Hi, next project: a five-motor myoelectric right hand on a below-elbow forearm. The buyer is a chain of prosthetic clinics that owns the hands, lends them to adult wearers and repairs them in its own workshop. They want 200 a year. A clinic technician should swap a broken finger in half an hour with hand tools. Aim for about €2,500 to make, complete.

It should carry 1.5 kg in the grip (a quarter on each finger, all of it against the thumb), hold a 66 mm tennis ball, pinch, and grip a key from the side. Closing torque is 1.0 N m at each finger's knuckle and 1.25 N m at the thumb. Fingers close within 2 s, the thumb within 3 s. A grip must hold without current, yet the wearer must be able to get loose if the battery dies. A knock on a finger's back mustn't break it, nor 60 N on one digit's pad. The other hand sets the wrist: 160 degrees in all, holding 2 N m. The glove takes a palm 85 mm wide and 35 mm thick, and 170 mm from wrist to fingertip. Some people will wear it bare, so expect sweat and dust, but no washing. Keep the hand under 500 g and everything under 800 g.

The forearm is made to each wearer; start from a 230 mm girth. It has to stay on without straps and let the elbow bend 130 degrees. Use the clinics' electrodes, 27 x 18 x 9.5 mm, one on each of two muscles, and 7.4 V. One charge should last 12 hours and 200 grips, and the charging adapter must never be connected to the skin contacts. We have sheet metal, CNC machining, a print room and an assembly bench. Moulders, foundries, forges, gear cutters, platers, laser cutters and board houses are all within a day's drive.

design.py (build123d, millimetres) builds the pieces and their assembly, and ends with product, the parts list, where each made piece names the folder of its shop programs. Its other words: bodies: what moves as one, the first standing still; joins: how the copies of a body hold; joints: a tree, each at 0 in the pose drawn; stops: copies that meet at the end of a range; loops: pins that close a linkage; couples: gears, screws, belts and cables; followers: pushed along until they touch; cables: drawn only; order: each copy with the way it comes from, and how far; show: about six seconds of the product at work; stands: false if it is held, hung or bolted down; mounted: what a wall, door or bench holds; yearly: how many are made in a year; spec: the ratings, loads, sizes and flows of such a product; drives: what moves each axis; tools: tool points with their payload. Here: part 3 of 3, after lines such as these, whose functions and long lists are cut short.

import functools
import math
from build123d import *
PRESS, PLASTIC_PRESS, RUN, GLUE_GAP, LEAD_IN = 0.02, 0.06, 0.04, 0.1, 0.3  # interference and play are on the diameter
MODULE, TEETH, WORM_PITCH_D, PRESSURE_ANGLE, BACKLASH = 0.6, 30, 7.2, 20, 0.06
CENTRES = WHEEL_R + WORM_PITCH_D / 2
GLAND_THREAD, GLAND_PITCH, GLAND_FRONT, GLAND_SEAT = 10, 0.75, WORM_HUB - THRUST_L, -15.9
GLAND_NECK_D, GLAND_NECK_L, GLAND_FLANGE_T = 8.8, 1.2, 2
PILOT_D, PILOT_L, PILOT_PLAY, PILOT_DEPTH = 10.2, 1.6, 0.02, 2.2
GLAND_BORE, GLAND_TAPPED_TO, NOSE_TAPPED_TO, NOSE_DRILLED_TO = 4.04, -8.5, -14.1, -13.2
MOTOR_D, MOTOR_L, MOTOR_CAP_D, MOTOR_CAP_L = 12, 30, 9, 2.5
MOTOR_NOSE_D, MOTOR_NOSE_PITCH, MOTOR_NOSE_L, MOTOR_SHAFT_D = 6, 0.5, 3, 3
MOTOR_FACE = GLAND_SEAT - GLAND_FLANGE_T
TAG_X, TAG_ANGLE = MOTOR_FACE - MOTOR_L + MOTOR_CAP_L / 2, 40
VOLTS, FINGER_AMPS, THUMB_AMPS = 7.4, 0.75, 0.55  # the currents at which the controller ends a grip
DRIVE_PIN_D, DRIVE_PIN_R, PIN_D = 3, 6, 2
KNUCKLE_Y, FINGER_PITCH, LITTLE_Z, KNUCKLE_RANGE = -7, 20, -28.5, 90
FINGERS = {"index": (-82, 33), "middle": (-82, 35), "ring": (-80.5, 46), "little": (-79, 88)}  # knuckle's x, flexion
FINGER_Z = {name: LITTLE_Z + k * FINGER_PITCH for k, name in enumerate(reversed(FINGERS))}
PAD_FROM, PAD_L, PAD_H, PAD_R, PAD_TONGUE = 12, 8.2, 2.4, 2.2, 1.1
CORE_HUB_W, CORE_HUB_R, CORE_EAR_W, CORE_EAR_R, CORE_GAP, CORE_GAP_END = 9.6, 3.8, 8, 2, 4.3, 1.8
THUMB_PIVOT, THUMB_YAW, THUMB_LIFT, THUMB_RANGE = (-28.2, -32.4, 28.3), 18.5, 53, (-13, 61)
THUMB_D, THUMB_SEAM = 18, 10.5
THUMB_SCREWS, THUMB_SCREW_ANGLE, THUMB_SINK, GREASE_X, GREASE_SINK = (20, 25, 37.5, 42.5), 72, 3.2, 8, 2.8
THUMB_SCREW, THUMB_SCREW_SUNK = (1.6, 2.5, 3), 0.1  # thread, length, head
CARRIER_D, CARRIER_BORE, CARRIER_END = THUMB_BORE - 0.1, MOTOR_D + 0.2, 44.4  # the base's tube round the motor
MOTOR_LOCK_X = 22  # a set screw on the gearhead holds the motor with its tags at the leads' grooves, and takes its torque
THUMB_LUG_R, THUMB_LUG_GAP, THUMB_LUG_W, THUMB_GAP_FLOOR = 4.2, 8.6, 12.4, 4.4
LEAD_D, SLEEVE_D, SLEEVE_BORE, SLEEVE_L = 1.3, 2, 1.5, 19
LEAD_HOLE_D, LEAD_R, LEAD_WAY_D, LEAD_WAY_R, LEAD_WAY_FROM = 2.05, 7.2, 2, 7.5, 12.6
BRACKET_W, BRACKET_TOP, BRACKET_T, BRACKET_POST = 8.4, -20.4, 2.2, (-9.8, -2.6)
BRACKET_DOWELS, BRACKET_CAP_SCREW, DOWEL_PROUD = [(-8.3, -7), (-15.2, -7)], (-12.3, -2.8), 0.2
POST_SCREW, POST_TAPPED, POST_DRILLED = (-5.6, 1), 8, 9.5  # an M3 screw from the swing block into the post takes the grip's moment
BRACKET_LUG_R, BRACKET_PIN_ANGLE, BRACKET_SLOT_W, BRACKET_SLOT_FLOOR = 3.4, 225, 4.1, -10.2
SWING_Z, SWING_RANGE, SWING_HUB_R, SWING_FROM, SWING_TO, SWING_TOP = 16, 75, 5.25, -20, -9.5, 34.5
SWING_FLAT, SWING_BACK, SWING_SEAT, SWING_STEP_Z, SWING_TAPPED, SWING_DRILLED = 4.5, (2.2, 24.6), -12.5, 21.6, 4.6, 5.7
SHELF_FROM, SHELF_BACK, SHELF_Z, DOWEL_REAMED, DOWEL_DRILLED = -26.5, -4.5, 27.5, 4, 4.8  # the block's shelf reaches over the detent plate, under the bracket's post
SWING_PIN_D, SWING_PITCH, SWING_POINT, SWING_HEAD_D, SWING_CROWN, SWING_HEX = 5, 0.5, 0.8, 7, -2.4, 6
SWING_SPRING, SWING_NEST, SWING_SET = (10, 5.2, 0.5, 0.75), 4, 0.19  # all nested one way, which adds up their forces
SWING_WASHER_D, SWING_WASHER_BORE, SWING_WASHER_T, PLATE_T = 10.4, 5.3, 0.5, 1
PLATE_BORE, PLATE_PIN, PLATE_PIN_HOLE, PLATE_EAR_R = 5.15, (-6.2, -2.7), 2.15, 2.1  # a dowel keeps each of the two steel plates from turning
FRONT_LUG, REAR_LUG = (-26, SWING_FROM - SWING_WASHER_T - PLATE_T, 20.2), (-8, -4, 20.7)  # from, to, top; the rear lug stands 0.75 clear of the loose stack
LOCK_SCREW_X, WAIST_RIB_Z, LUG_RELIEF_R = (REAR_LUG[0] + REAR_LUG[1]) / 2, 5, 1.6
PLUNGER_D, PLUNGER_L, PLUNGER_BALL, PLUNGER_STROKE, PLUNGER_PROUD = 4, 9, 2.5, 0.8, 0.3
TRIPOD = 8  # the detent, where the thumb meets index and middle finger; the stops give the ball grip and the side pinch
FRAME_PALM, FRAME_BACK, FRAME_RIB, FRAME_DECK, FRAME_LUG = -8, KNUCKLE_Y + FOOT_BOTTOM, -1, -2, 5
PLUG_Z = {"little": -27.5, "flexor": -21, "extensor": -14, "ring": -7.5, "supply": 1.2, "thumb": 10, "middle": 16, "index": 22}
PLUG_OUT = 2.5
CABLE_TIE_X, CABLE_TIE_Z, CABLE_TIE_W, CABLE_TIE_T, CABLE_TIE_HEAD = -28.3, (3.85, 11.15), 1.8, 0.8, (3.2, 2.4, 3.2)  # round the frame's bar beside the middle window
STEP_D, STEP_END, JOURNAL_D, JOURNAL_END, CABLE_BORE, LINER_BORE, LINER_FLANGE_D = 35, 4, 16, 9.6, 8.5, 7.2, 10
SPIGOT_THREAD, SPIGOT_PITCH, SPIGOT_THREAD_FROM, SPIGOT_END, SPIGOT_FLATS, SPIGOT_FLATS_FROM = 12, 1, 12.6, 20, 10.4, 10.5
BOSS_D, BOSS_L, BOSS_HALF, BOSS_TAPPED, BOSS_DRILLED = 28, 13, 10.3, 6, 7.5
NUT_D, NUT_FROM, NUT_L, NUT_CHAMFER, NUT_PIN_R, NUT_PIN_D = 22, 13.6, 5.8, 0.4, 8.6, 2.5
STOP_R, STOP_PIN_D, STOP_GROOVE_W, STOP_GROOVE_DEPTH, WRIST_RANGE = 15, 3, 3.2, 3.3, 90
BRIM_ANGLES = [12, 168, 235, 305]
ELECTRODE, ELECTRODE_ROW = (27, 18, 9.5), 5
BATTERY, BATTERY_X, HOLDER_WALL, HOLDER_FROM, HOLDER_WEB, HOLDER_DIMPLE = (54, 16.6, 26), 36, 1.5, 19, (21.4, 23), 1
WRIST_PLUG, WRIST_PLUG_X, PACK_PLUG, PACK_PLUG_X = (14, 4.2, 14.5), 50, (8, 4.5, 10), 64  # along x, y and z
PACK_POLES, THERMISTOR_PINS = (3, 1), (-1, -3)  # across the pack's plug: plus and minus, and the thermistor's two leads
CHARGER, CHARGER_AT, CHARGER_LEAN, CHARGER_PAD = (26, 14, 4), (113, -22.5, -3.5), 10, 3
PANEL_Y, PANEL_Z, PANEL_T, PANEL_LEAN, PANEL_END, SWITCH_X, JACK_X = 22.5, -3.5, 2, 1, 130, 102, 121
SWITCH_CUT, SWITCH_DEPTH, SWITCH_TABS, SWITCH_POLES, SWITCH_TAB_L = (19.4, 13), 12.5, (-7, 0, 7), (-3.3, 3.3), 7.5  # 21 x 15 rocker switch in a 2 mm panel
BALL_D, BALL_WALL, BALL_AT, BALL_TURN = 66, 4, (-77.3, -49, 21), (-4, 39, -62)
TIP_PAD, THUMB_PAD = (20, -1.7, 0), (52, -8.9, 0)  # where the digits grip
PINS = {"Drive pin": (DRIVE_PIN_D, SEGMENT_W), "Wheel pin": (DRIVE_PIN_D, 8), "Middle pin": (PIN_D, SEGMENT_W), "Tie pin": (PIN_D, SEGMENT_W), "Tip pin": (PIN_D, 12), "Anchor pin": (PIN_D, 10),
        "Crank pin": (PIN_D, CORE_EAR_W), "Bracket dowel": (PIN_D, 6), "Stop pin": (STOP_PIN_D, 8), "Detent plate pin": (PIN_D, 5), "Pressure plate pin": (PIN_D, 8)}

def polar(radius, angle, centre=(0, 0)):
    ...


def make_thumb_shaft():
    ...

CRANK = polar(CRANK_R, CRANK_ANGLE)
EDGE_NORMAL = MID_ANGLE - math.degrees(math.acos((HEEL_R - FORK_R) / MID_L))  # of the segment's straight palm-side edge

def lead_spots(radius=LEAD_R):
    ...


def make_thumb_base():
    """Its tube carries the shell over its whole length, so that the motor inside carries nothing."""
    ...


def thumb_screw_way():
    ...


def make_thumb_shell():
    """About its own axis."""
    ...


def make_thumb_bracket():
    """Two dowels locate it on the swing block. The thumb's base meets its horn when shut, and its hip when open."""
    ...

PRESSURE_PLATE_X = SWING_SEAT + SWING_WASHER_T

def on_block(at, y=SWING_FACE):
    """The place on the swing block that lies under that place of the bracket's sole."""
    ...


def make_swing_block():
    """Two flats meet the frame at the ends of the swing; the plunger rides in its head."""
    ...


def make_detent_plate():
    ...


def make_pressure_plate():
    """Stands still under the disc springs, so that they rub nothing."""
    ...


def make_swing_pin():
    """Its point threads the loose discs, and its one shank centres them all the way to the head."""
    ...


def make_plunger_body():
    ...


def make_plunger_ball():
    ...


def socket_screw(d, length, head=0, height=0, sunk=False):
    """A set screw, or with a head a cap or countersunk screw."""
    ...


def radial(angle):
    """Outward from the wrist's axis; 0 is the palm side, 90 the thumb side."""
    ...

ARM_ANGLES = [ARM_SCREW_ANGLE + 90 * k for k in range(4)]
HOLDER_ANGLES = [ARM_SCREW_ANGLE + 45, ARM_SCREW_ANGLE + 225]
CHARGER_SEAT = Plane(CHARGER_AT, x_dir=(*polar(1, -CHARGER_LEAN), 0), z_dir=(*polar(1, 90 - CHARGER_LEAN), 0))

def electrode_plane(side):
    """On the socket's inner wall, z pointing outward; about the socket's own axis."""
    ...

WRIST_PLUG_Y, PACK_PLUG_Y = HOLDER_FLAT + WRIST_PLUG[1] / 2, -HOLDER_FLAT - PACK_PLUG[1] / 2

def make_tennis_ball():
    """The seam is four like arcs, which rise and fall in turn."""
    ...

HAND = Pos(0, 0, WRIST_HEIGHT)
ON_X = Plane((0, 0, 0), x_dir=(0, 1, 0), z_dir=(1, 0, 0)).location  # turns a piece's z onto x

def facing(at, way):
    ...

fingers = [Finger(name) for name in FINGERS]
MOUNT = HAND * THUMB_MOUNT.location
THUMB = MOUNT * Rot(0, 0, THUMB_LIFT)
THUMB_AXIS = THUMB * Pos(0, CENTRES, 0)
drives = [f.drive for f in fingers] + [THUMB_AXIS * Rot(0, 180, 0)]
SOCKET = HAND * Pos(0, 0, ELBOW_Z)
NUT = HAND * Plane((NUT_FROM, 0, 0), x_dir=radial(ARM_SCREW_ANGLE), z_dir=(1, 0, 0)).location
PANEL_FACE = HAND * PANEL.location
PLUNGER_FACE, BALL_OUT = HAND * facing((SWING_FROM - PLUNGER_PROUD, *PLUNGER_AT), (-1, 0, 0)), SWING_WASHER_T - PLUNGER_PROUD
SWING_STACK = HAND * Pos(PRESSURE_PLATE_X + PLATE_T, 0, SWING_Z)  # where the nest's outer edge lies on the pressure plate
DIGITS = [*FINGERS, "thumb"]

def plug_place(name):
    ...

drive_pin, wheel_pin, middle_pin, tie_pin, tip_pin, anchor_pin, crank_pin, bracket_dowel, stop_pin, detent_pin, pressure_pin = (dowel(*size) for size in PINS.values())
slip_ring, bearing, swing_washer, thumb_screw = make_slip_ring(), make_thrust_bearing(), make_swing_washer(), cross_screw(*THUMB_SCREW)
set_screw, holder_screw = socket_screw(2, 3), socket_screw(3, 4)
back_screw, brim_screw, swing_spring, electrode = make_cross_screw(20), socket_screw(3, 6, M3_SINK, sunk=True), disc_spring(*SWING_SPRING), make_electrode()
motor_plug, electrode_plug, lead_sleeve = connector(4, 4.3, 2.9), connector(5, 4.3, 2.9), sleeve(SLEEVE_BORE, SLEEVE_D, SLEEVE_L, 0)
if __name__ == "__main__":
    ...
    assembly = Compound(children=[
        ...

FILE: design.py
        *[f.tip * Pos(*CRANK, -CORE_EAR_W / 2) * crank_pin for f in fingers],  # Crank pin
        HAND * make_swing_block(),  # Swing block-1
        HAND * Pos(0, 0, SWING_Z) * make_swing_pin(),  # Swing pin-1
        HAND * Pos(FRONT_LUG[1], 0, SWING_Z) * ON_X * make_detent_plate(),  # Detent plate-1
        HAND * Pos(PRESSURE_PLATE_X, 0, SWING_Z) * ON_X * make_pressure_plate(),  # Pressure plate-1
        HAND * Pos(FRONT_LUG[0] + 0.3, 0, SWING_Z) * ON_X * Pos(*PLATE_PIN) * detent_pin,  # Detent plate pin-1
        HAND * Pos(PRESSURE_PLATE_X, 0, SWING_Z) * ON_X * Pos(*PLATE_PIN) * pressure_pin,  # Pressure plate pin-1
        *[HAND * Pos(x, 0, SWING_Z) * ON_X * swing_washer for x in (SWING_FROM - SWING_WASHER_T, SWING_SEAT)],  # Swing washer
        *[SWING_STACK * Pos(SWING_SPRING[2] * k, 0, 0) * swing_spring for k in range(SWING_NEST)],  # Swing spring
        HAND * facing((LOCK_SCREW_X, RUN / 2 - SWING_HEAD_D / 2 - 4, SWING_Z), (0, -1, 0)) * socket_screw(2, 4),  # Swing lock screw-1
        PLUNGER_FACE * make_plunger_body(),  # Plunger body-1
        PLUNGER_FACE * Pos(0, 0, BALL_OUT - PLUNGER_BALL / 2) * make_plunger_ball(),  # Plunger ball-1
        MOUNT * make_thumb_bracket(),  # Thumb bracket-1
        *[MOUNT * facing((x, BRACKET_TOP + DOWEL_PROUD, z), (0, -1, 0)) * bracket_dowel for x, z in BRACKET_DOWELS],  # Bracket dowel
        HAND * facing(on_block(POST_SCREW, SHELF_BACK), (0, 1, 0)) * socket_screw(3, 12, 5.5, 3),  # Bracket screw-1
        MOUNT * facing((BRACKET_CAP_SCREW[0], BRACKET_TOP, BRACKET_CAP_SCREW[1]), (0, 1, 0)) * socket_screw(2.5, 6, 4.5, 2.5),  # Bracket cap screw-1
        MOUNT * Pos(0, 0, -THUMB_LUG_W / 2) * make_thumb_shaft(),  # Thumb shaft-1
        MOUNT * Pos(*polar(DRIVE_PIN_R, BRACKET_PIN_ANGLE), -PINS["Wheel pin"][1] / 2) * wheel_pin,  # Wheel pin-1
        THUMB * make_thumb_base(),  # Thumb base-1
        *[THUMB * Pos(THUMB_SEAM - SLEEVE_L, *at) * ON_X * lead_sleeve for at in lead_spots()],  # Lead sleeve
        THUMB_AXIS * make_thumb_shell(),  # Thumb shell-1
        *[THUMB_AXIS * facing(Vector(x, 0, 0) + thumb_screw_way() * (THUMB_D / 2 - THUMB_SCREW_SUNK), thumb_screw_way()) * thumb_screw for x in THUMB_SCREWS],  # Thumb screw

        THUMB_AXIS * facing((GREASE_X, THUMB_D / 2 - 0.5, 0), (0, 1, 0)) * set_screw,  # Grease plug-1
        THUMB_AXIS * Pos(MOTOR_LOCK_X, 0, MOTOR_D / 2 + 3) * socket_screw(2, 3),  # Motor lock screw-1
        HAND * Pos(*BALL_AT) * Rot(*BALL_TURN) * make_tennis_ball(),  # Tennis ball-1
    ])


# ---------------------------------------------------------------- product

def spot(place, *point):
    return [round(v, 3) for v in (place * Pos(*point)).position]


def way(place, *direction):
    return [round(v, 5) for v in (place * Pos(*direction)).position - place.position]


def put(copies, place=HAND, direction=None, travel=20):
    step = {"put": [copies] if isinstance(copies, str) else copies}
    return {**step, "from": way(place, *direction), "travel": travel} if direction else step


def copies(name, numbers):
    return [f"{name}-{n}" for n in numbers]


def made(material, finish):
    return {"material": material, "finish": finish}


def thread(d, pitch, start, end, male=True):
    return {"male": male, "d": d, "pitch": pitch, "from": list(start), "to": list(end)}


def cross_screw_entry(length):
    return {"bought": f"countersunk screw ISO 7046 M2.5x{length}, cross recess", "material": "stainless steel 304", "finish": "stainless steel", "grams": round(0.1 + 0.03 * length, 2),
            "threads": [thread(2.5, 0.45, (0, 0, -1.1), (0, 0, -length))]}


ALLOY, BRONZE, STAINLESS, HARD_STRIP, NYLON = "aluminium 7075-T6", "phosphor bronze", "stainless steel 303", "stainless spring steel 301", "PA12"
GEARMOTOR = "planetary gear motor 12 mm, coreless, 7.4 V, 6 ohm, 65 uH, 64:1, 310 rpm, 0.053 N m rated, 0.115 N m at 0.75 A, threaded nose, shaft with two flats"
THUMB_GEARMOTOR = "planetary gear motor 12 mm, coreless, 7.4 V, 6 ohm, 65 uH, 107:1, 185 rpm, 0.09 N m rated, 0.14 N m at 0.55 A, threaded nose, shaft with two flats"
THRUST_BEARING = "miniature thrust ball bearing F4-9M, 4 x 9 x 4, 800 N dynamic, 650 N static"
PLUNGER = "slotted ball detent screw M4 x 9, stainless steel, heavy spring, 12 to 22 N"
shop_pieces = {
    "Forearm shell": made(NYLON, "#cf9462 paint"), "Inner socket": made(NYLON, "#e3c6a4 plastic"), "Battery holder": made(NYLON, "white plastic"),
    "Palm cover": made(NYLON, "#17181a paint"), "Back cover": made(NYLON, "#17181a paint"), "Control board": made("FR4", "green plastic"),
    "Wrist ring": made("aluminium 6061-T6", "polished aluminium"), "Wrist spigot": made(ALLOY, "aluminium"), "Wrist nut": made(ALLOY, "aluminium"),
    "Wrist bush": made("acetal (POM)", "white plastic"), "Cable liner": made("acetal (POM)", "white plastic"), "Friction washer": made("acetal (POM)", "white plastic"), "Palm frame": made(ALLOY, "aluminium"),
    "Drive housing": made(ALLOY, "aluminium"), "Motor gland": made(BRONZE, "bronze"), "Nose bush": made(BRONZE, "bronze"),
    "Worm": made("stainless steel 420", "polished steel"), "Worm wheel": made(BRONZE, "bronze"), "Knuckle bush": made(BRONZE, "bronze"), "Middle bush": made(BRONZE, "bronze"),
    "First segment": made(ALLOY, "aluminium"), "Finger pad": made("aluminium 6061-T6", "aluminium"), "Knuckle shaft": made(STAINLESS, "stainless steel"),
    "Link": made("alloy steel 42CrMo4", "nickel"), "Tip core": made(ALLOY, "black anodised aluminium"), "Fingertip": made("rubber NBR", "black rubber"),
    "Swing block": made(ALLOY, "aluminium"), "Swing pin": made(STAINLESS, "stainless steel"), "Swing washer": made("phenolic laminate", "brown plastic"), "Thumb bracket": made(ALLOY, "polished aluminium"),
    "Thumb shaft": made(STAINLESS, "stainless steel"), "Thumb base": made(ALLOY, "aluminium"), "Thumb shell": made("aluminium 6061-T6", "aluminium"),
    "Keyed washer": made("stainless steel 304", "stainless steel"), "Thumb wheel": made(BRONZE, "bronze"),
    "Detent plate": made(HARD_STRIP, "stainless steel"), "Pressure plate": made(HARD_STRIP, "stainless steel")}
pieces = {name: {"folder": name.lower().replace(" ", "_"), **entry} for name, entry in shop_pieces.items()}
pieces["Motor gland"]["threads"] = [thread(GLAND_THREAD, GLAND_PITCH, (GLAND_FRONT, 0, 0), (GLAND_SEAT + PILOT_L + GLAND_NECK_L, 0, 0)), thread(MOTOR_NOSE_D, MOTOR_NOSE_PITCH, (NOSE_TAPPED_TO, 0, 0), (MOTOR_FACE, 0, 0), False)]
pieces["Drive housing"]["threads"] = [thread(GLAND_THREAD, GLAND_PITCH, (GLAND_SEAT + PILOT_DEPTH, CENTRES, 0), (GLAND_TAPPED_TO, CENTRES, 0), False)]
pieces["Thumb base"]["threads"] = [thread(GLAND_THREAD, GLAND_PITCH, (-GLAND_SEAT - PILOT_DEPTH, CENTRES, 0), (-GLAND_TAPPED_TO, CENTRES, 0), False)]
pieces["Wrist spigot"]["threads"] = [thread(SPIGOT_THREAD, SPIGOT_PITCH, (SPIGOT_END, 0, 0), (SPIGOT_THREAD_FROM, 0, 0))]
pieces["Wrist nut"]["threads"] = [thread(SPIGOT_THREAD, SPIGOT_PITCH, (0, 0, 0), (0, 0, NUT_L), False)]
pieces["Swing pin"]["threads"] = [thread(SWING_PIN_D, SWING_PITCH, (FRONT_LUG[0], 0, 0), (SWING_FROM - SWING_WASHER_T, 0, 0))]
pieces["Palm frame"]["threads"] = [thread(SWING_PIN_D, SWING_PITCH, (FRONT_LUG[0], 0, SWING_Z), (FRONT_LUG[1], 0, SWING_Z), False)]
pieces |= {name: {"bought": size, "finish": "stainless steel"} for name, size in {
    "Brim screw": "ISO10642 M3x6", "Holder screw": "ISO4026 M3x4", "Forearm screw": "ISO7045 M3x6", "Frame screw": "ISO4762 M2.5x10",
    "Side screw": "ISO10642 M2x6", "Board screw": "ISO7045 M2x6", "Foot screw": "ISO10642 M2.5x6", "Swing lock screw": "ISO4026 M2x4",
    "Bracket screw": "ISO4762 M3x12", "Grease plug": "ISO4026 M2x3", "Motor lock screw": "ISO4026 M2x3", "Socket nut": "ISO4035 M8x1"}.items()}
pieces |= {name: {"bought": f"hardened dowel pin {d:g} m6 x {length:g}, stainless steel C1, ISO 8734", "material": "stainless steel 420, hardened, 50 HRC", "finish": "stainless steel",
                  "grams": round(0.0062 * d * d * length, 2)} for name, (d, length) in PINS.items()}
pieces |= {
    "Nut screw": {"bought": "brass-tipped set screw M3 x 5", "material": "mild steel", "finish": "blackened steel", "grams": 0.17, "threads": [thread(3, 0.5, (0, 0, -5), (0, 0, 0))]},
    "Lead sleeve": {"bought": "silicone sleeving 2 x 1.5, cut to 19", "material": "silicone", "finish": "black rubber", "grams": 0.03},
    "Cable tie": {"bought": "miniature cable tie 71 x 1.8, 36 N", "material": "PA6", "finish": "black plastic", "grams": 0.06},
    "Brim insert": {"bought": "INSERT M3x4", "finish": "brass"},
    "Bracket cap screw": {"bought": "ISO4762 M2.5x6", "finish": "blackened stainless steel"},
    "Slip ring": {"bought": "tolerance ring 4 x 4.5 x 2, stainless spring steel 0.12, gap 2, slips at 0.2 N m", "material": HARD_STRIP, "finish": "stainless steel", "grams": 0.05, "flexible": True},
    "Palm screw": cross_screw_entry(10), "Back screw": cross_screw_entry(20), "Cuff screw": cross_screw_entry(6),
    "Thumb screw": {"bought": "countersunk micro screw M1.6x2.5, cross recess", "material": "stainless steel 304", "finish": "stainless steel", "grams": 0.05, "threads": [thread(1.6, 0.35, (0, 0, -0.7), (0, 0, -THUMB_SCREW[1]))]},
    **{name: {"bought": unit, "material": "mild steel", "finish": "steel", "grams": 17, "threads": [thread(MOTOR_NOSE_D, MOTOR_NOSE_PITCH, (MOTOR_FACE, 0, 0), (MOTOR_FACE + MOTOR_NOSE_L, 0, 0))]}
       for name, unit in (("Gearmotor", GEARMOTOR), ("Thumb gearmotor", THUMB_GEARMOTOR))},
    "Gearmotor shaft": {"bought": GEARMOTOR, "material": "hardened steel", "finish": "steel", "grams": 0.5},
    "Thumb gearmotor shaft": {"bought": THUMB_GEARMOTOR, "material": "hardened steel", "finish": "steel", "grams": 0.5},
    "Thrust bearing": {"bought": THRUST_BEARING, "material": "hardened steel", "finish": "ground steel", "grams": 0.7},
    "Thrust washer": {"bought": THRUST_BEARING, "material": "hardened steel", "finish": "ground steel", "grams": 0.4},
    "Electrode": {"bought": "active myoelectric electrode 27 x 18 x 9.5, 5 to 19 V, 90 to 450 Hz", "material": "ABS", "finish": "grey plastic", "grams": 4.4},
    "Battery": {"bought": "lithium pack, 2 pouch cells 802550, 7.4 V 1 Ah 8 A, with protection and balancing board, and an insulated thermistor on two leads of its own", "material": "aluminium", "finish": "blue plastic", "grams": 44},
    "Charger": {"bought": "charger module for 2 lithium cells, 9 to 24 V in, 8.4 V 0.5 A out, with fuse, reverse diode and thermistor input", "material": "FR4", "finish": "green plastic", "grams": 2.5},
    "Main switch": {"bought": "snap-in changeover switch KCD1-202, 2-pole, 6 A", "material": "PA6", "finish": "black plastic", "grams": 5},
    "Pack connector": {"bought": "4-way socket with keyed, latching plug, 2.0 pitch, 4.7 A", "material": "PA6", "finish": "white plastic", "grams": 0.4},
    "Wrist connector": {"bought": "10-way in-line socket with keyed, latching plug, 1.25 pitch, 2 A a contact", "material": "PA6", "finish": "white plastic", "grams": 0.8},
    "Charging socket": {"bought": "JACK 5.5x2.1", "finish": "black plastic"},
    "Motor connector": {"bought": "JST SH 2-way side-entry socket with keyed plug, 1 A", "material": "PA6", "finish": "white plastic", "grams": 0.1},
    "Electrode connector": {"bought": "JST SH 3-way side-entry socket with keyed plug, 1 A", "material": "PA6", "finish": "white plastic", "grams": 0.1},
    "Supply connector": {"bought": "Molex Pico-EZmate 4-way socket with keyed plug, two contacts and 4 A a pole", "material": "PA6", "finish": "black plastic", "grams": 0.1},
    "Wrist spring": {"bought": "disc spring DIN 2093 C, 25 x 12.2 x 0.7, 600 N", "material": "spring steel", "finish": "blackened steel", "grams": 2.1, "flexible": True},
    "Swing spring": {"bought": "disc spring DIN 2093 A, 10 x 5.2 x 0.5, stainless, 300 N", "material": HARD_STRIP, "finish": "stainless steel", "grams": 0.23, "flexible": True},
    "Plunger body": {"bought": PLUNGER, "material": STAINLESS, "finish": "stainless steel", "grams": 0.6, "threads": [thread(PLUNGER_D, 0.7, (0, 0, -PLUNGER_L), (0, 0, 0))]},
    "Plunger ball": {"bought": PLUNGER, "material": "stainless steel 420, hardened", "finish": "stainless steel", "grams": 0.06},
    "Tennis ball": {"bought": "tennis ball, 66 mm", "material": "rubber", "finish": "#cfe82a felt", "grams": 58, "prop": True}}

DRIVE_PARTS = ["Motor gland", "Thrust bearing", "Nose bush"]
MOTORS = [*copies("Gearmotor", range(1, 5)), "Thumb gearmotor-1"]
WHEELS = [*copies("Worm wheel", range(1, 5)), "Thumb wheel-1"]
MOTOR_SHAFTS = [*copies("Gearmotor shaft", range(1, 5)), "Thumb gearmotor shaft-1"]
# For each newton on a tooth the worm takes 0.85 N mm in the mesh and 0.12 in its bearings, against 0.3 without friction: the 30:1 stage passes on 30 % and locks itself
# A grip is closed at the peak, where the controller cuts the motor, and is then held with no current
FINGER_DRIVE, THUMB_DRIVE = {"rated": 0.48, "peak": 1.0, "speed": 62}, {"rated": 0.8, "peak": 1.25, "speed": 37}  # N m and degrees a second at the joint
RATINGS = [FINGER_DRIVE] * len(FINGERS) + [THUMB_DRIVE]
PAYLOAD = 1.5  # kg in the grip: a quarter on each finger's pad, and all of it against the thumb
bodies = {
    "forearm": [],
    "hand": ["Wrist spigot-1", "Cable liner-1", "Stop pin-1", "Keyed washer-1", "Wrist spring-1", "Wrist nut-1", "Nut screw-1", "Palm frame-1", "Palm cover-1", "Back cover-1", "Palm screw-1", "Cuff screw-1", "Control board-1",
             "Supply connector-1", "Cable tie-1", "Swing pin-1", "Swing lock screw-1", "Detent plate-1", "Detent plate pin-1", "Pressure plate-1", "Pressure plate pin-1",
             *(copy for name, count in [("Frame screw", 4), ("Side screw", 2), ("Back screw", 2), ("Board screw", 3), ("Motor connector", 5), ("Electrode connector", 2), ("Drive housing", 4), ("Foot screw", 8),
                                        ("Knuckle bush", 8), ("Anchor pin", 4), ("Swing washer", 2), ("Swing spring", SWING_NEST), ("Gearmotor", 4), *((part, 4) for part in DRIVE_PARTS)] for copy in copies(name, range(1, count + 1)))],
    "thumb mount": ["Swing block-1", "Plunger body-1", "Thumb bracket-1", "Bracket dowel-1", "Bracket dowel-2", "Bracket screw-1", "Bracket cap screw-1", "Thumb shaft-1", "Wheel pin-1", "Thumb wheel-1"],
    "thumb": ["Thumb base-1", "Thumb shell-1", "Thumb gearmotor-1", "Motor lock screw-1", "Grease plug-1", "Lead sleeve-1", "Lead sleeve-2", "Knuckle bush-9", "Knuckle bush-10", *copies("Thumb screw", range(1, 5)), *(f"{part}-5" for part in DRIVE_PARTS)],
    "plunger": ["Plunger ball-1"],
    "ball": ["Tennis ball-1"]}
# No encoders: a digit runs until its current rises on what it holds, on the palm or on its stop; an opening one is cut at half the grip's current
# An open finger lies on its stop, which takes a push on its pad past the wheel's teeth
joints = [
    {"name": "wrist", "type": "hinge", "on": "forearm", "moves": "hand", "at": spot(HAND, STEP_END, 0, 0), "axis": [1, 0, 0], "range": [-WRIST_RANGE, WRIST_RANGE], "holds_by": ["Keyed washer-1", "Friction washer-1"], "lifted": True},
    {"name": "thumb swing", "type": "hinge", "on": "hand", "moves": "thumb mount", "at": spot(HAND, (SWING_FROM + SWING_SEAT) / 2, 0, SWING_Z), "axis": [-1, 0, 0], "range": [0, SWING_RANGE], "holds_by": ["Swing washer-2", "Swing block-1"]},
    {"name": "thumb", "type": "hinge", "on": "thumb mount", "moves": "thumb", "at": spot(MOUNT, 0, 0, 0), "axis": way(MOUNT, 0, 0, -1), "range": [THUMB_LIFT - THUMB_RANGE[1], THUMB_LIFT - THUMB_RANGE[0]]},
    {"name": "plunger", "type": "slide", "on": "thumb mount", "moves": "plunger", "at": spot(PLUNGER_FACE, 0, 0, 0), "axis": [1, 0, 0], "range": [BALL_OUT - PLUNGER_STROKE, BALL_OUT]},
    {"name": "ball", "type": "slide", "on": "hand", "moves": "ball", "at": spot(HAND, *BALL_AT), "axis": [0, 0, 1], "range": [0, 80], "loose": True}]
# Glue is retaining compound on pins and shafts, epoxy on pads and fingertips, silicone that peels off on electrodes and sleeves, and foam tape under charger and line sockets
joins = [["Wrist bush-1", "Wrist ring-1", "press"], ["Stop pin-1", "Wrist spigot-1", "glue"], ["Cable liner-1", "Wrist spigot-1", "press"],
         *([copy, "Inner socket-1", "press"] for copy in copies("Brim insert", range(1, 5))), ["Main switch-1", "Forearm shell-1", "snap"], ["Battery-1", "Battery holder-1", "snap"],
         ["Thumb shaft-1", "Thumb bracket-1", "glue"], ["Wheel pin-1", "Thumb bracket-1", "glue"], ["Wheel pin-1", "Thumb wheel-1", "glue"], ["Nose bush-5", "Thumb base-1", "press"],
         *([copy, "Swing block-1", "glue"] for copy in copies("Bracket dowel", (1, 2))),
         *([copy, "Thumb base-1", "press"] for copy in copies("Knuckle bush", (9, 10))), *([copy, "Inner socket-1", "glue"] for copy in copies("Electrode", (1, 2))),
         *([copy, "Thumb base-1", "glue"] for copy in copies("Lead sleeve", (1, 2))),
         ["Detent plate pin-1", "Palm frame-1", "glue"], ["Pressure plate pin-1", "Palm frame-1", "glue"], ["Cable tie-1", "Palm frame-1", "tie"],
         ["Charger-1", "Forearm shell-1", "glue"], ["Wrist connector-1", "Battery holder-1", "glue"], ["Pack connector-1", "Battery holder-1", "glue"],
         *([copy, "Control board-1", "solder"] for copy in [*copies("Motor connector", range(1, 6)), *copies("Electrode connector", (1, 2)), "Supply connector-1"])]
loops, couples, motors = [], [], []

for n, f in enumerate(fingers, 1):
    pair, axis = (2 * n - 1, 2 * n), way(f.base, 0, 0, -1)
    bodies[f.name] = [f"{part}-{n}" for part in ("First segment", "Finger pad", "Knuckle shaft", "Drive pin", "Middle pin", "Worm wheel", "Slip ring")] + copies("Tie pin", pair)
    bodies[f"{f.name} tip"] = [f"Tip core-{n}", f"Fingertip-{n}", f"Tip pin-{n}", f"Crank pin-{n}", *copies("Middle bush", pair)]
    bodies[f"{f.name} link"] = [f"Link-{n}"]
    joints += [{"name": f.name, "type": "hinge", "on": "hand", "moves": f.name, "at": spot(f.base, 0, 0, 0), "axis": axis, "range": [-f.flexion, KNUCKLE_RANGE - f.flexion]},
               {"name": f"{f.name} middle joint", "type": "hinge", "on": f.name, "moves": f"{f.name} tip", "at": spot(f.tip, 0, 0, 0), "axis": axis},
               {"name": f"{f.name} anchor", "type": "hinge", "on": "hand", "moves": f"{f.name} link", "at": spot(f.link, 0, 0, 0), "axis": axis}]
    loops.append({"between": [f"{f.name} link", f"{f.name} tip"], "at": spot(f.tip, *CRANK, 0), "axis": axis})
    joins += [[f"{a}-{n}", f"{b}-{n}", "press"] for a, b in (("Nose bush", "Drive housing"), ("Slip ring", "Knuckle shaft"), ("Slip ring", "Worm wheel"))]
    joins += [[copy, f"{seat}-{n}", "press"] for bush_name, seat in (("Knuckle bush", "Drive housing"), ("Middle bush", "Tip core")) for copy in copies(bush_name, pair)]
    joins += [[f"{a}-{n}", f"{b}-{n}", "glue"] for a, b in (("Anchor pin", "Drive housing"), ("Middle pin", "First segment"), ("Crank pin", "Tip core"), ("Fingertip", "Tip core"), ("Finger pad", "First segment"),
                                                            ("Knuckle shaft", "First segment"), ("Drive pin", "First segment"), ("Tip pin", "Tip core"))]
    joins += [[copy, f"First segment-{n}", "glue"] for copy in copies("Tie pin", pair)]

for n, (name, place) in enumerate(zip(DIGITS, drives), 1):
    bodies[f"{name} worm"] = [f"Worm-{n}", f"Thrust washer-{n}", MOTOR_SHAFTS[n - 1]]
    joints.append({"name": f"{name} worm", "type": "hinge", "on": "thumb" if name == "thumb" else "hand", "moves": f"{name} worm", "at": spot(place, 0, 0, 0), "axis": way(place, 1, 0, 0)})
    couples.append({"follows": f"{name} worm", "drive": name, "ratio": -TEETH, "between": [f"Worm-{n}", WHEELS[n - 1]]})
    motors.append({"joint": name, "by": [MOTORS[n - 1], MOTOR_SHAFTS[n - 1]], **RATINGS[n - 1]})


def drive_steps(n):
    """Bush, then gland, thrust bearing and worm as one cartridge; the motor follows once the gland is tight."""
    place = drives[n - 1]
    cartridge = [put(f"Motor gland-{n}"), put([f"Thrust bearing-{n}", f"Thrust washer-{n}"], place, (1, 0, 0), 10), put(f"Worm-{n}", place, (1, 0, 0), 12)]
    return [put(f"Nose bush-{n}", place, (-1, 0, 0), 55), {"group": f"drive {n}", "steps": cartridge}, put(f"@drive {n}", place, (-1, 0, 0), 55), put([MOTORS[n - 1], MOTOR_SHAFTS[n - 1]], place, (-1, 0, 0), 35)]


def housing_steps(n):
    f = fingers[n - 1]
    return [put(f"Drive housing-{n}"), put(f"Knuckle bush-{2 * n - 1}", f.base, (0, 0, -1), 5), put(f"Knuckle bush-{2 * n}", f.base, (0, 0, 1), 5), *drive_steps(n),
            {"group": f"wheel {n}", "steps": [put(f"Worm wheel-{n}"), put(f"Slip ring-{n}", f.base, (0, 0, 1), 5)]}, put(f"@wheel {n}", f.base, (0, -1, 0))]


def finger_steps(n):
    f = fingers[n - 1]
    edge = f.segment * Rot(0, 0, EDGE_NORMAL)
    tip = [put(f"Tip core-{n}"), put(f"Middle bush-{2 * n - 1}", f.tip, (0, 0, -1), 5), put(f"Middle bush-{2 * n}", f.tip, (0, 0, 1), 5), put(f"Link-{n}", f.tip, (-1, 0, 0), 15),
           put(f"Crank pin-{n}", f.tip, (0, 0, 1), 12), put(f"Fingertip-{n}", f.tip, (1, 0, 0), 30), put(f"Tip pin-{n}", f.tip, (0, 0, 1), 15)]
    return [{"group": f"tip {n}", "steps": tip}, put(f"@tip {n}", f.link, (1, 0, 0), 25), put(f"Anchor pin-{n}", f.base, (0, 0, 1), 15), put(f"First segment-{n}", f.segment, (0, 1, 0), 30),
            put([f"Knuckle shaft-{n}", f"Drive pin-{n}", f"Middle pin-{n}", *copies("Tie pin", (2 * n - 1, 2 * n))], f.base, (0, 0, 1), 18),
            {"put": [f"Finger pad-{n}"], "path": [way(edge, PAD_TONGUE + 0.2, 0, 0), way(edge, 0, 0, 18)]}]


def radial_steps(name, angles):
    return [put(f"{name}-{k}", HAND, tuple(radial(a)), 10) for k, a in enumerate(angles, 1)]


PALM_SIDE, BACK_SIDE, ELBOW_SIDE, THUMB_SIDE = (0, -1, 0), (0, 1, 0), (1, 0, 0), (0, 0, 1)
# The wrist's harness is threaded from the holder by its three small plugs, the widest first; all eight plugs go into the board before the covers close
# The thumb's motor is run in by its end cap, and backed off by less than a turn until its tags face the leads' grooves; its tongue keeps 1.5 in the worm's slot
# With its four screws out the forearm draws off, and wrist and pack connector part it from hand and pack
ASIDE = {**{copy: [0, 0, 40] for body in ("thumb mount", "thumb", "thumb worm", "plunger") for copy in bodies[body]},
         **{copy: [-45, 0, 0] for body in ("little", "little tip", "little link") for copy in bodies[body]}}
order = [
    put("Palm frame-1"),
    put("Detent plate-1", HAND, THUMB_SIDE), put("Detent plate pin-1", HAND, (-1, 0, 0), 6), put("Swing washer-1", HAND, THUMB_SIDE), put("Swing block-1", HAND, THUMB_SIDE),
    {"group": "swing stack", "steps": [put("Swing washer-2"), put("Pressure plate-1", HAND, ELBOW_SIDE, 3), *(put(copy, HAND, ELBOW_SIDE, 3) for copy in copies("Swing spring", range(1, SWING_NEST + 1)))]},
    put("@swing stack", HAND, BACK_SIDE), put("Pressure plate pin-1", HAND, ELBOW_SIDE, 12),
    put("Swing pin-1", HAND, ELBOW_SIDE, 25), put("Swing lock screw-1", HAND, PALM_SIDE, 8), put(["Plunger body-1", "Plunger ball-1"], HAND, ELBOW_SIDE, 12),
    {"group": "spigot", "steps": [put("Wrist spigot-1"), put("Stop pin-1", HAND, ELBOW_SIDE, 20), put("Cable liner-1", HAND, ELBOW_SIDE, 36)]}, put("@spigot", HAND, ELBOW_SIDE), put(copies("Frame screw", range(1, 5)), HAND, PALM_SIDE, 12),
    *(step for n in range(1, 5) for step in ({"group": f"finger {n}", "steps": housing_steps(n) + (finger_steps(n) if n < 4 else [])}, put(f"@finger {n}", HAND, (-1, 0, 0), 45))),
    put(copies("Foot screw", range(1, 9)), HAND, PALM_SIDE, 8),
    {"group": "board", "steps": [put("Control board-1"), put([*copies("Motor connector", range(1, 6)), *copies("Electrode connector", (1, 2)), "Supply connector-1"], HAND, PALM_SIDE, 5)]},
    put("@board", HAND, PALM_SIDE, 10), put(copies("Board screw", range(1, 4)), HAND, PALM_SIDE, 8),
    *finger_steps(4),
    put(copies("Bracket dowel", (1, 2)), HAND, PALM_SIDE, 8), put("Thumb bracket-1", HAND, PALM_SIDE), put("Bracket screw-1", HAND, BACK_SIDE, 25), put("Bracket cap screw-1", HAND, PALM_SIDE, 25),
    put("Thumb wheel-1", HAND, PALM_SIDE), put("Wheel pin-1", MOUNT, (0, 0, 1), 12),
    {"group": "thumb", "steps": [put("Thumb base-1"), put("Knuckle bush-9", THUMB, (0, 0, -1), 6), put("Knuckle bush-10", THUMB, (0, 0, 1), 6), put(copies("Lead sleeve", (1, 2)), THUMB, (-1, 0, 0)),
                                 *drive_steps(5), put("Grease plug-1", THUMB, (0, 1, 0), 5), put("Thumb shell-1", THUMB, (1, 0, 0), 42), put(copies("Thumb screw", range(1, 5)), THUMB, tuple(thumb_screw_way()), 5),
                                 put("Motor lock screw-1", THUMB, (0, 0, 1), 5)]},
    put("@thumb", THUMB, (0, 1, 0)), put("Thumb shaft-1", MOUNT, (0, 0, 1), 18),
    {"group": "ring", "steps": [put("Wrist ring-1"), put("Wrist bush-1", HAND, (-1, 0, 0), 12)]}, put("@ring", HAND, ELBOW_SIDE, 22),
    put("Friction washer-1", HAND, ELBOW_SIDE), put("Keyed washer-1", HAND, ELBOW_SIDE), put("Wrist spring-1", HAND, ELBOW_SIDE),
    {"group": "nut", "steps": [put("Wrist nut-1"), put("Nut screw-1", NUT, (1, 0, 0), 7)]}, put("@nut", HAND, ELBOW_SIDE),
    put("Battery holder-1", HAND, ELBOW_SIDE, 10), *radial_steps("Holder screw", HOLDER_ANGLES), put("Wrist connector-1", HAND, BACK_SIDE, 10),
    {"put": ["Cable tie-1"], "in_place": "tied"},
    {**put("Palm cover-1", HAND, PALM_SIDE, 30), "aside": ASIDE}, put("Palm screw-1", HAND, PALM_SIDE, 12), put("Side screw-1", HAND, (0, 0, -1), 8), put("Side screw-2", HAND, THUMB_SIDE, 8),
    put("Back cover-1", HAND, BACK_SIDE), put(["Back screw-1", "Back screw-2", "Cuff screw-1"], HAND, BACK_SIDE, 22),
    put("Battery-1", HAND, ELBOW_SIDE, 62), put("Pack connector-1", HAND, PALM_SIDE, 10),
    {"group": "forearm", "steps": [
        put("Forearm shell-1"), {"put": ["Charger-1"], "path": [[0, 6, 0], [120, 0, 0]]}, put(["Main switch-1", "Charging socket-1"], HAND, BACK_SIDE, 28), {"put": ["Socket nut-1"], "path": [[0, -14, 0], [100, 0, 0]]},
        {"group": "socket", "steps": [put("Inner socket-1"), *radial_steps("Brim insert", BRIM_ANGLES), *(put(f"Electrode-{k}", electrode_plane(side).location, (0, 0, 1), 12) for k, side in enumerate((-1, 1), 1))]},
        put("@socket", HAND, ELBOW_SIDE, 85), *radial_steps("Brim screw", BRIM_ANGLES)]},
    put("@forearm", HAND, ELBOW_SIDE, 90), *radial_steps("Forearm screw", ARM_ANGLES),
    put("Tennis ball-1", HAND, THUMB_SIDE, 80)]


def cable(d, finish, *stations):
    """Each station is (body, frame, point, direction)."""
    return {"d": d, "finish": finish, "through": [[body, spot(place, *point), way(place, *Vector(direction).normalized())] for body, place, point, direction in stations]}


def in_hand(*pairs):
    return [("hand", HAND, *pair) for pair in pairs]


def in_arm(*pairs):
    return [("forearm", HAND, *pair) for pair in pairs]


def at_plug(name, pin, height=1.5):
    return "hand", plug_place(name), (PLUG_OUT, pin, height), (-1, 0, 0)


# Rails
#   VBAT 7.4 V, 3.6 A peak: battery (protected, 8 A) > pack connector > main switch at RUN (6 A, the stop: it cuts every drive) > two 26 AWG leads a pole, each on its own contact of wrist connector and supply connector J1 > fuse F1 (4 A) > drivers
#   +5 V, 30 mA: regulator U2 from VBAT > controller U1
#   charge, 8.4 V 0.5 A: charging socket (9 to 24 V) > charger (fuse, reverse diode, reads the pack's thermistor) > main switch at OFF > pack connector
#   The switch changes both poles over and the thermistor shares neither, so the adapter never reaches hand or electrodes, and the socket's pin is never live
# Motors: DRV8847 bridges with their own dead time, driven full on. The 7.3 ohm of motor, bridge, shunt and leads allow 0.9 to 1.15 A at stall (6.6 to 8.4 V), under the drivers' 1.25 A trip, so these never chop
#   Each shunt thus carries its motor's whole current, which rises with the load; the controller brakes at 0.75 A (thumb 0.55 A) or after two seconds (thumb three). It starts the motors 20 ms apart, and reads each from 40 ms on
#   little J2 and ring J3 from U3, middle J5 and index J6 from U4, thumb J4 from U5; two leads each
# Sensors: flexor electrode J7 and extensor electrode J8, three-core cables (filtered VBAT, signal, ground), into the controller's inputs ADC6 and ADC7
cables = []
for f in fingers:
    x, z, plug = FINGERS[f.name][0], FINGER_Z[f.name], PLUG_Z[f.name]
    window = {"little": (-28.2, -27.5), "ring": (-27.5, -7.5), "middle": (-31, 16.5), "index": (-31, 25.5)}[f.name]
    for side, finish in ((1, "red rubber"), (-1, "black rubber")):
        tag = (TAG_X, *polar(MOTOR_D / 2 - 0.2, 180 + side * TAG_ANGLE))
        cables.append(cable(0.8, finish, ("hand", f.drive, tag, (-1, -0.25, 0)), *in_hand(((window[0], -6, window[1] + side * 1.1), (0, -1, 0.2 * (plug - z) / 5))), at_plug(f.name, side * 0.5)))
thumb_loops = {-1: [((-8.5, -24, 29), (0.3, 0.9, -0.35)), ((-11.2, -16, 21.5), (-0.3, 0.6, -0.75)), ((-13.3, -13, 15.3), (-0.1, 0.1, -1))],
               1: [((-8, -22.5, 36), (0.6, 0.75, -0.3)), ((-3.6, -13.5, 25), (0, 0.3, -1)), ((-4.2, -12.2, 16), (-0.25, 0, -1)), ((-9, -11.7, 11.8), (-1, 0, -0.1)), ((-13.6, -11.6, 8.4), (-0.15, 0, -1))]}
for side, loop in thumb_loops.items():
    y, z = polar(LEAD_R, 180 - side * TAG_ANGLE)
    layer = -12.4 + 0.8 * side
    slack = [((-13.5, layer, 4), (0, 0, -1)), ((-13.5, layer, -6), (0, 0, -1)), ((-17.8, layer, -10.3), (-1, 0, 0)), ((-22.1, layer, -6), (0, 0, 1)), ((-22.1, layer + 2.4, 4), (0, 0.2, 1)),
             ((CABLE_TIE_X, FRAME_PALM - LEAD_D / 2, CABLE_TIE_Z[1] - LEAD_D + side * LEAD_D / 2), (-1, 0, 0))]
    tag = ("thumb", THUMB_AXIS, (-TAG_X, *polar(MOTOR_D / 2, 180 - side * TAG_ANGLE)), (-1, *polar(0.8, 180 - side * TAG_ANGLE)))
    cables.append(cable(LEAD_D, "black rubber", tag, *(("thumb", THUMB_AXIS, (x, y, z), (-1, 0, 0)) for x in (CARRIER_END, 25, THUMB_SEAM, THUMB_SEAM - SLEEVE_L)), *in_hand(*loop, *slack), at_plug("thumb", side * 0.8)))
# The wrist's harness has its slack for the wrist's turn in the holder's funnel. Each of its cables: size, colour, place in the wrist connector, place in the bore, way to its plug
SUPPLY_PINS = (-1.8, -0.6, 0.6, 1.8)
harness = [(1.4, "grey rubber", -3.6 + 1.2 * side, (1.2 * side, -1.6), [*in_hand(((-24.5, -4, -9.5 + side * 1.5), (-0.35, -0.85, -0.4))), at_plug(name, 0)]) for name, side in (("flexor", -1), ("extensor", 1))]
harness += [(0.8, "red rubber" if pin > 0 else "black rubber", 3 + pin, (pin, 1.4), [*in_hand(((-25, -5, PLUG_Z["supply"] + 0.7 * pin - 0.5), (-0.25, -1, 0))), at_plug("supply", pin, 0.8)]) for pin in SUPPLY_PINS]
for d, finish, z, bore, onward in harness:
    cables.append(cable(d, finish, *in_arm(((WRIST_PLUG_X, WRIST_PLUG_Y, z), (-1, 0, 0)), ((35, 12.4, 0.8 * z), (-1, -0.35, 0)), ((24, *bore), (-1, 0, 0))), *in_hand(((-BOSS_L, *bore), (-1, 0, 0))), *onward))


def to_wrist_plug(z):
    return in_arm(((WRIST_PLUG_X + WRIST_PLUG[0], WRIST_PLUG_Y, z), (-1, 0, 0)))


def from_pack_plug(z):
    """The loom's lead turns back along the holder, past the catch."""
    y = PACK_PLUG_Y
    return in_arm(((PACK_PLUG_X, y, z), (-1, 0, 0)), ((58 - z / 1.5, y, -6.5), (0, 0, -1)), ((64, y, -12 - z / 1.5), (1, 0, 0)), ((92, y + 1, -12 - z / 1.5), (1, 0.4, 0)))


def at_switch(tab, pole, direction):
    return "forearm", PANEL_FACE, (SWITCH_TABS[tab], SWITCH_POLES[pole], 1 - SWITCH_DEPTH - SWITCH_TAB_L), direction


def at_charger(end, y):
    return "forearm", HAND * CHARGER_SEAT.location, (end * (CHARGER[0] / 2 - 1.5), y, 1.2), (0, 0, -1)


for side, middle in ((-1, [((128, -15, -18), (-1, 0.9, 0)), ((108, 2, -19), (-1, 0.9, 0.1)), ((92, 13, -14), (-1, 0.1, 0.4))]), (1, [((125, 16, -16), (-1, -0.2, 0)), ((92, 13.4, -12), (-1, 0, 0.3))])):
    cables.append(cable(1.4, "grey rubber", ("forearm", SOCKET * electrode_plane(side).location, (-ELECTRODE[0] / 2, 0, 7), (-1, 0, 0)),
                        *in_arm(((150, side * 27, -11), (-1, -side * 0.4, -0.3)), *middle), *to_wrist_plug(-3.6 + 1.2 * side)))
for pole, (finish, s) in enumerate((("red rubber", 1), ("black rubber", -1))):
    cables.append(cable(1.3, finish, *from_pack_plug(PACK_POLES[pole]), at_switch(1, pole, (0, 0, 1))))
    for pin in (pin for pin in SUPPLY_PINS if pin * s > 0):
        aside = pin - 1.2 * s
        cables.append(cable(0.8, finish, at_switch(0, pole, (0, -s, 0)), *in_arm(((93, 7.5, PANEL_Z + 9.5 * s + aside), (-0.3, 1, 0)), ((87, WRIST_PLUG_Y, 5.5 * s + aside), (-1, 0, -0.1 * s))), *to_wrist_plug(3 + pin)))
    cables.append(cable(1, finish, at_switch(2, pole, (0, 0, -1)), at_charger(-1, -4 * s)))
    cables.append(cable(1, finish, *in_arm(((JACK_X, PANEL_Y - 12.5, PANEL_Z + 1.5 * s), (0, -1, 0))), at_charger(1, -3 * s)))
for z, y in zip(THERMISTOR_PINS, (1.3, -1.3)):
    cables.append(cable(0.8, "white rubber", *from_pack_plug(z), at_charger(-1, y)))
for (d, finish), z in zip([(1.3, "red rubber"), (1.3, "black rubber")] + [(0.8, "white rubber")] * 2, PACK_POLES + THERMISTOR_PINS):  # the pack's own leads
    cables.append(cable(d, finish, *in_arm(((BATTERY_X + BATTERY[0], -3, 8 + z), (1, 0, 0)), ((95.5, -8, 8 + z), (0, -1, 0)), ((89, PACK_PLUG_Y, 8 + z), (-1, 0, 0)), ((PACK_PLUG_X + PACK_PLUG[0], PACK_PLUG_Y, z), (-1, 0, 0)))))

OPEN = {name: -FINGERS[name][1] for name in FINGERS}
PINCH_FLEXION, PINCH_LIFT = 55, 22  # in the swing's detent, the three tips close evenly to 3 mm
PINCH = {**{name: PINCH_FLEXION - FINGERS[name][1] for name in ("index", "middle")}, "thumb": THUMB_LIFT - PINCH_LIFT}

product = {
    "name": "Myoelectric prosthetic hand",
    "yearly": 200,
    "pieces": pieces, "bodies": bodies, "joins": joins, "joints": joints, "loops": loops, "couples": couples, "drives": motors, "order": order, "cables": cables,
    "stops": [*({"joint": "wrist", "at": at, "between": ["Stop pin-1", "Wrist ring-1"]} for at in (-WRIST_RANGE, WRIST_RANGE)),
              *({"joint": "thumb swing", "at": at, "between": ["Swing block-1", "Palm frame-1"]} for at in (0, SWING_RANGE)),
              *({"joint": f.name, "at": -f.flexion, "between": [f"First segment-{n}", f"Drive housing-{n}"]} for n, f in enumerate(fingers, 1))],
    "followers": [{"joint": "plunger", "between": ["Plunger ball-1", "Detent plate-1"], "toward": -1}],
    "tools": [*({"on": f"Fingertip-{n}", "at": spot(f.tip, *TIP_PAD), "payload_kg": PAYLOAD / 4} for n, f in enumerate(fingers, 1)), {"on": "Thumb shell-1", "at": spot(THUMB_AXIS, *THUMB_PAD), "payload_kg": PAYLOAD}],
    "show": [{"move": {"wrist": -80}, "seconds": 0.7},
             {"move": {**OPEN, "thumb": -2}, "seconds": 1},
             {"move": {"ball": 80}, "seconds": 0.4},
             {"move": {"thumb swing": TRIPOD}, "seconds": 0.3},
             {"move": PINCH, "seconds": 0.9},
             {"move": {**OPEN, "thumb": -2}, "seconds": 0.9},
             {"move": {"thumb swing": SWING_RANGE, "thumb": 63}, "seconds": 1},
             {"move": {"thumb swing": 0, "thumb": -2}, "seconds": 1},
             {"move": {"ball": 0}, "seconds": 0.4},
             {"move": {**dict.fromkeys(DIGITS, 0), "wrist": 0}, "seconds": 1}],
    "stands": False, "mounted": ["Inner socket-1"],  # worn on the stump
    "spec": {"grams": 738, "volts": VOLTS, "loads": [{"joint": name, "newton_metres": rating["peak"]} for name, rating in zip(DIGITS, RATINGS)]},
}
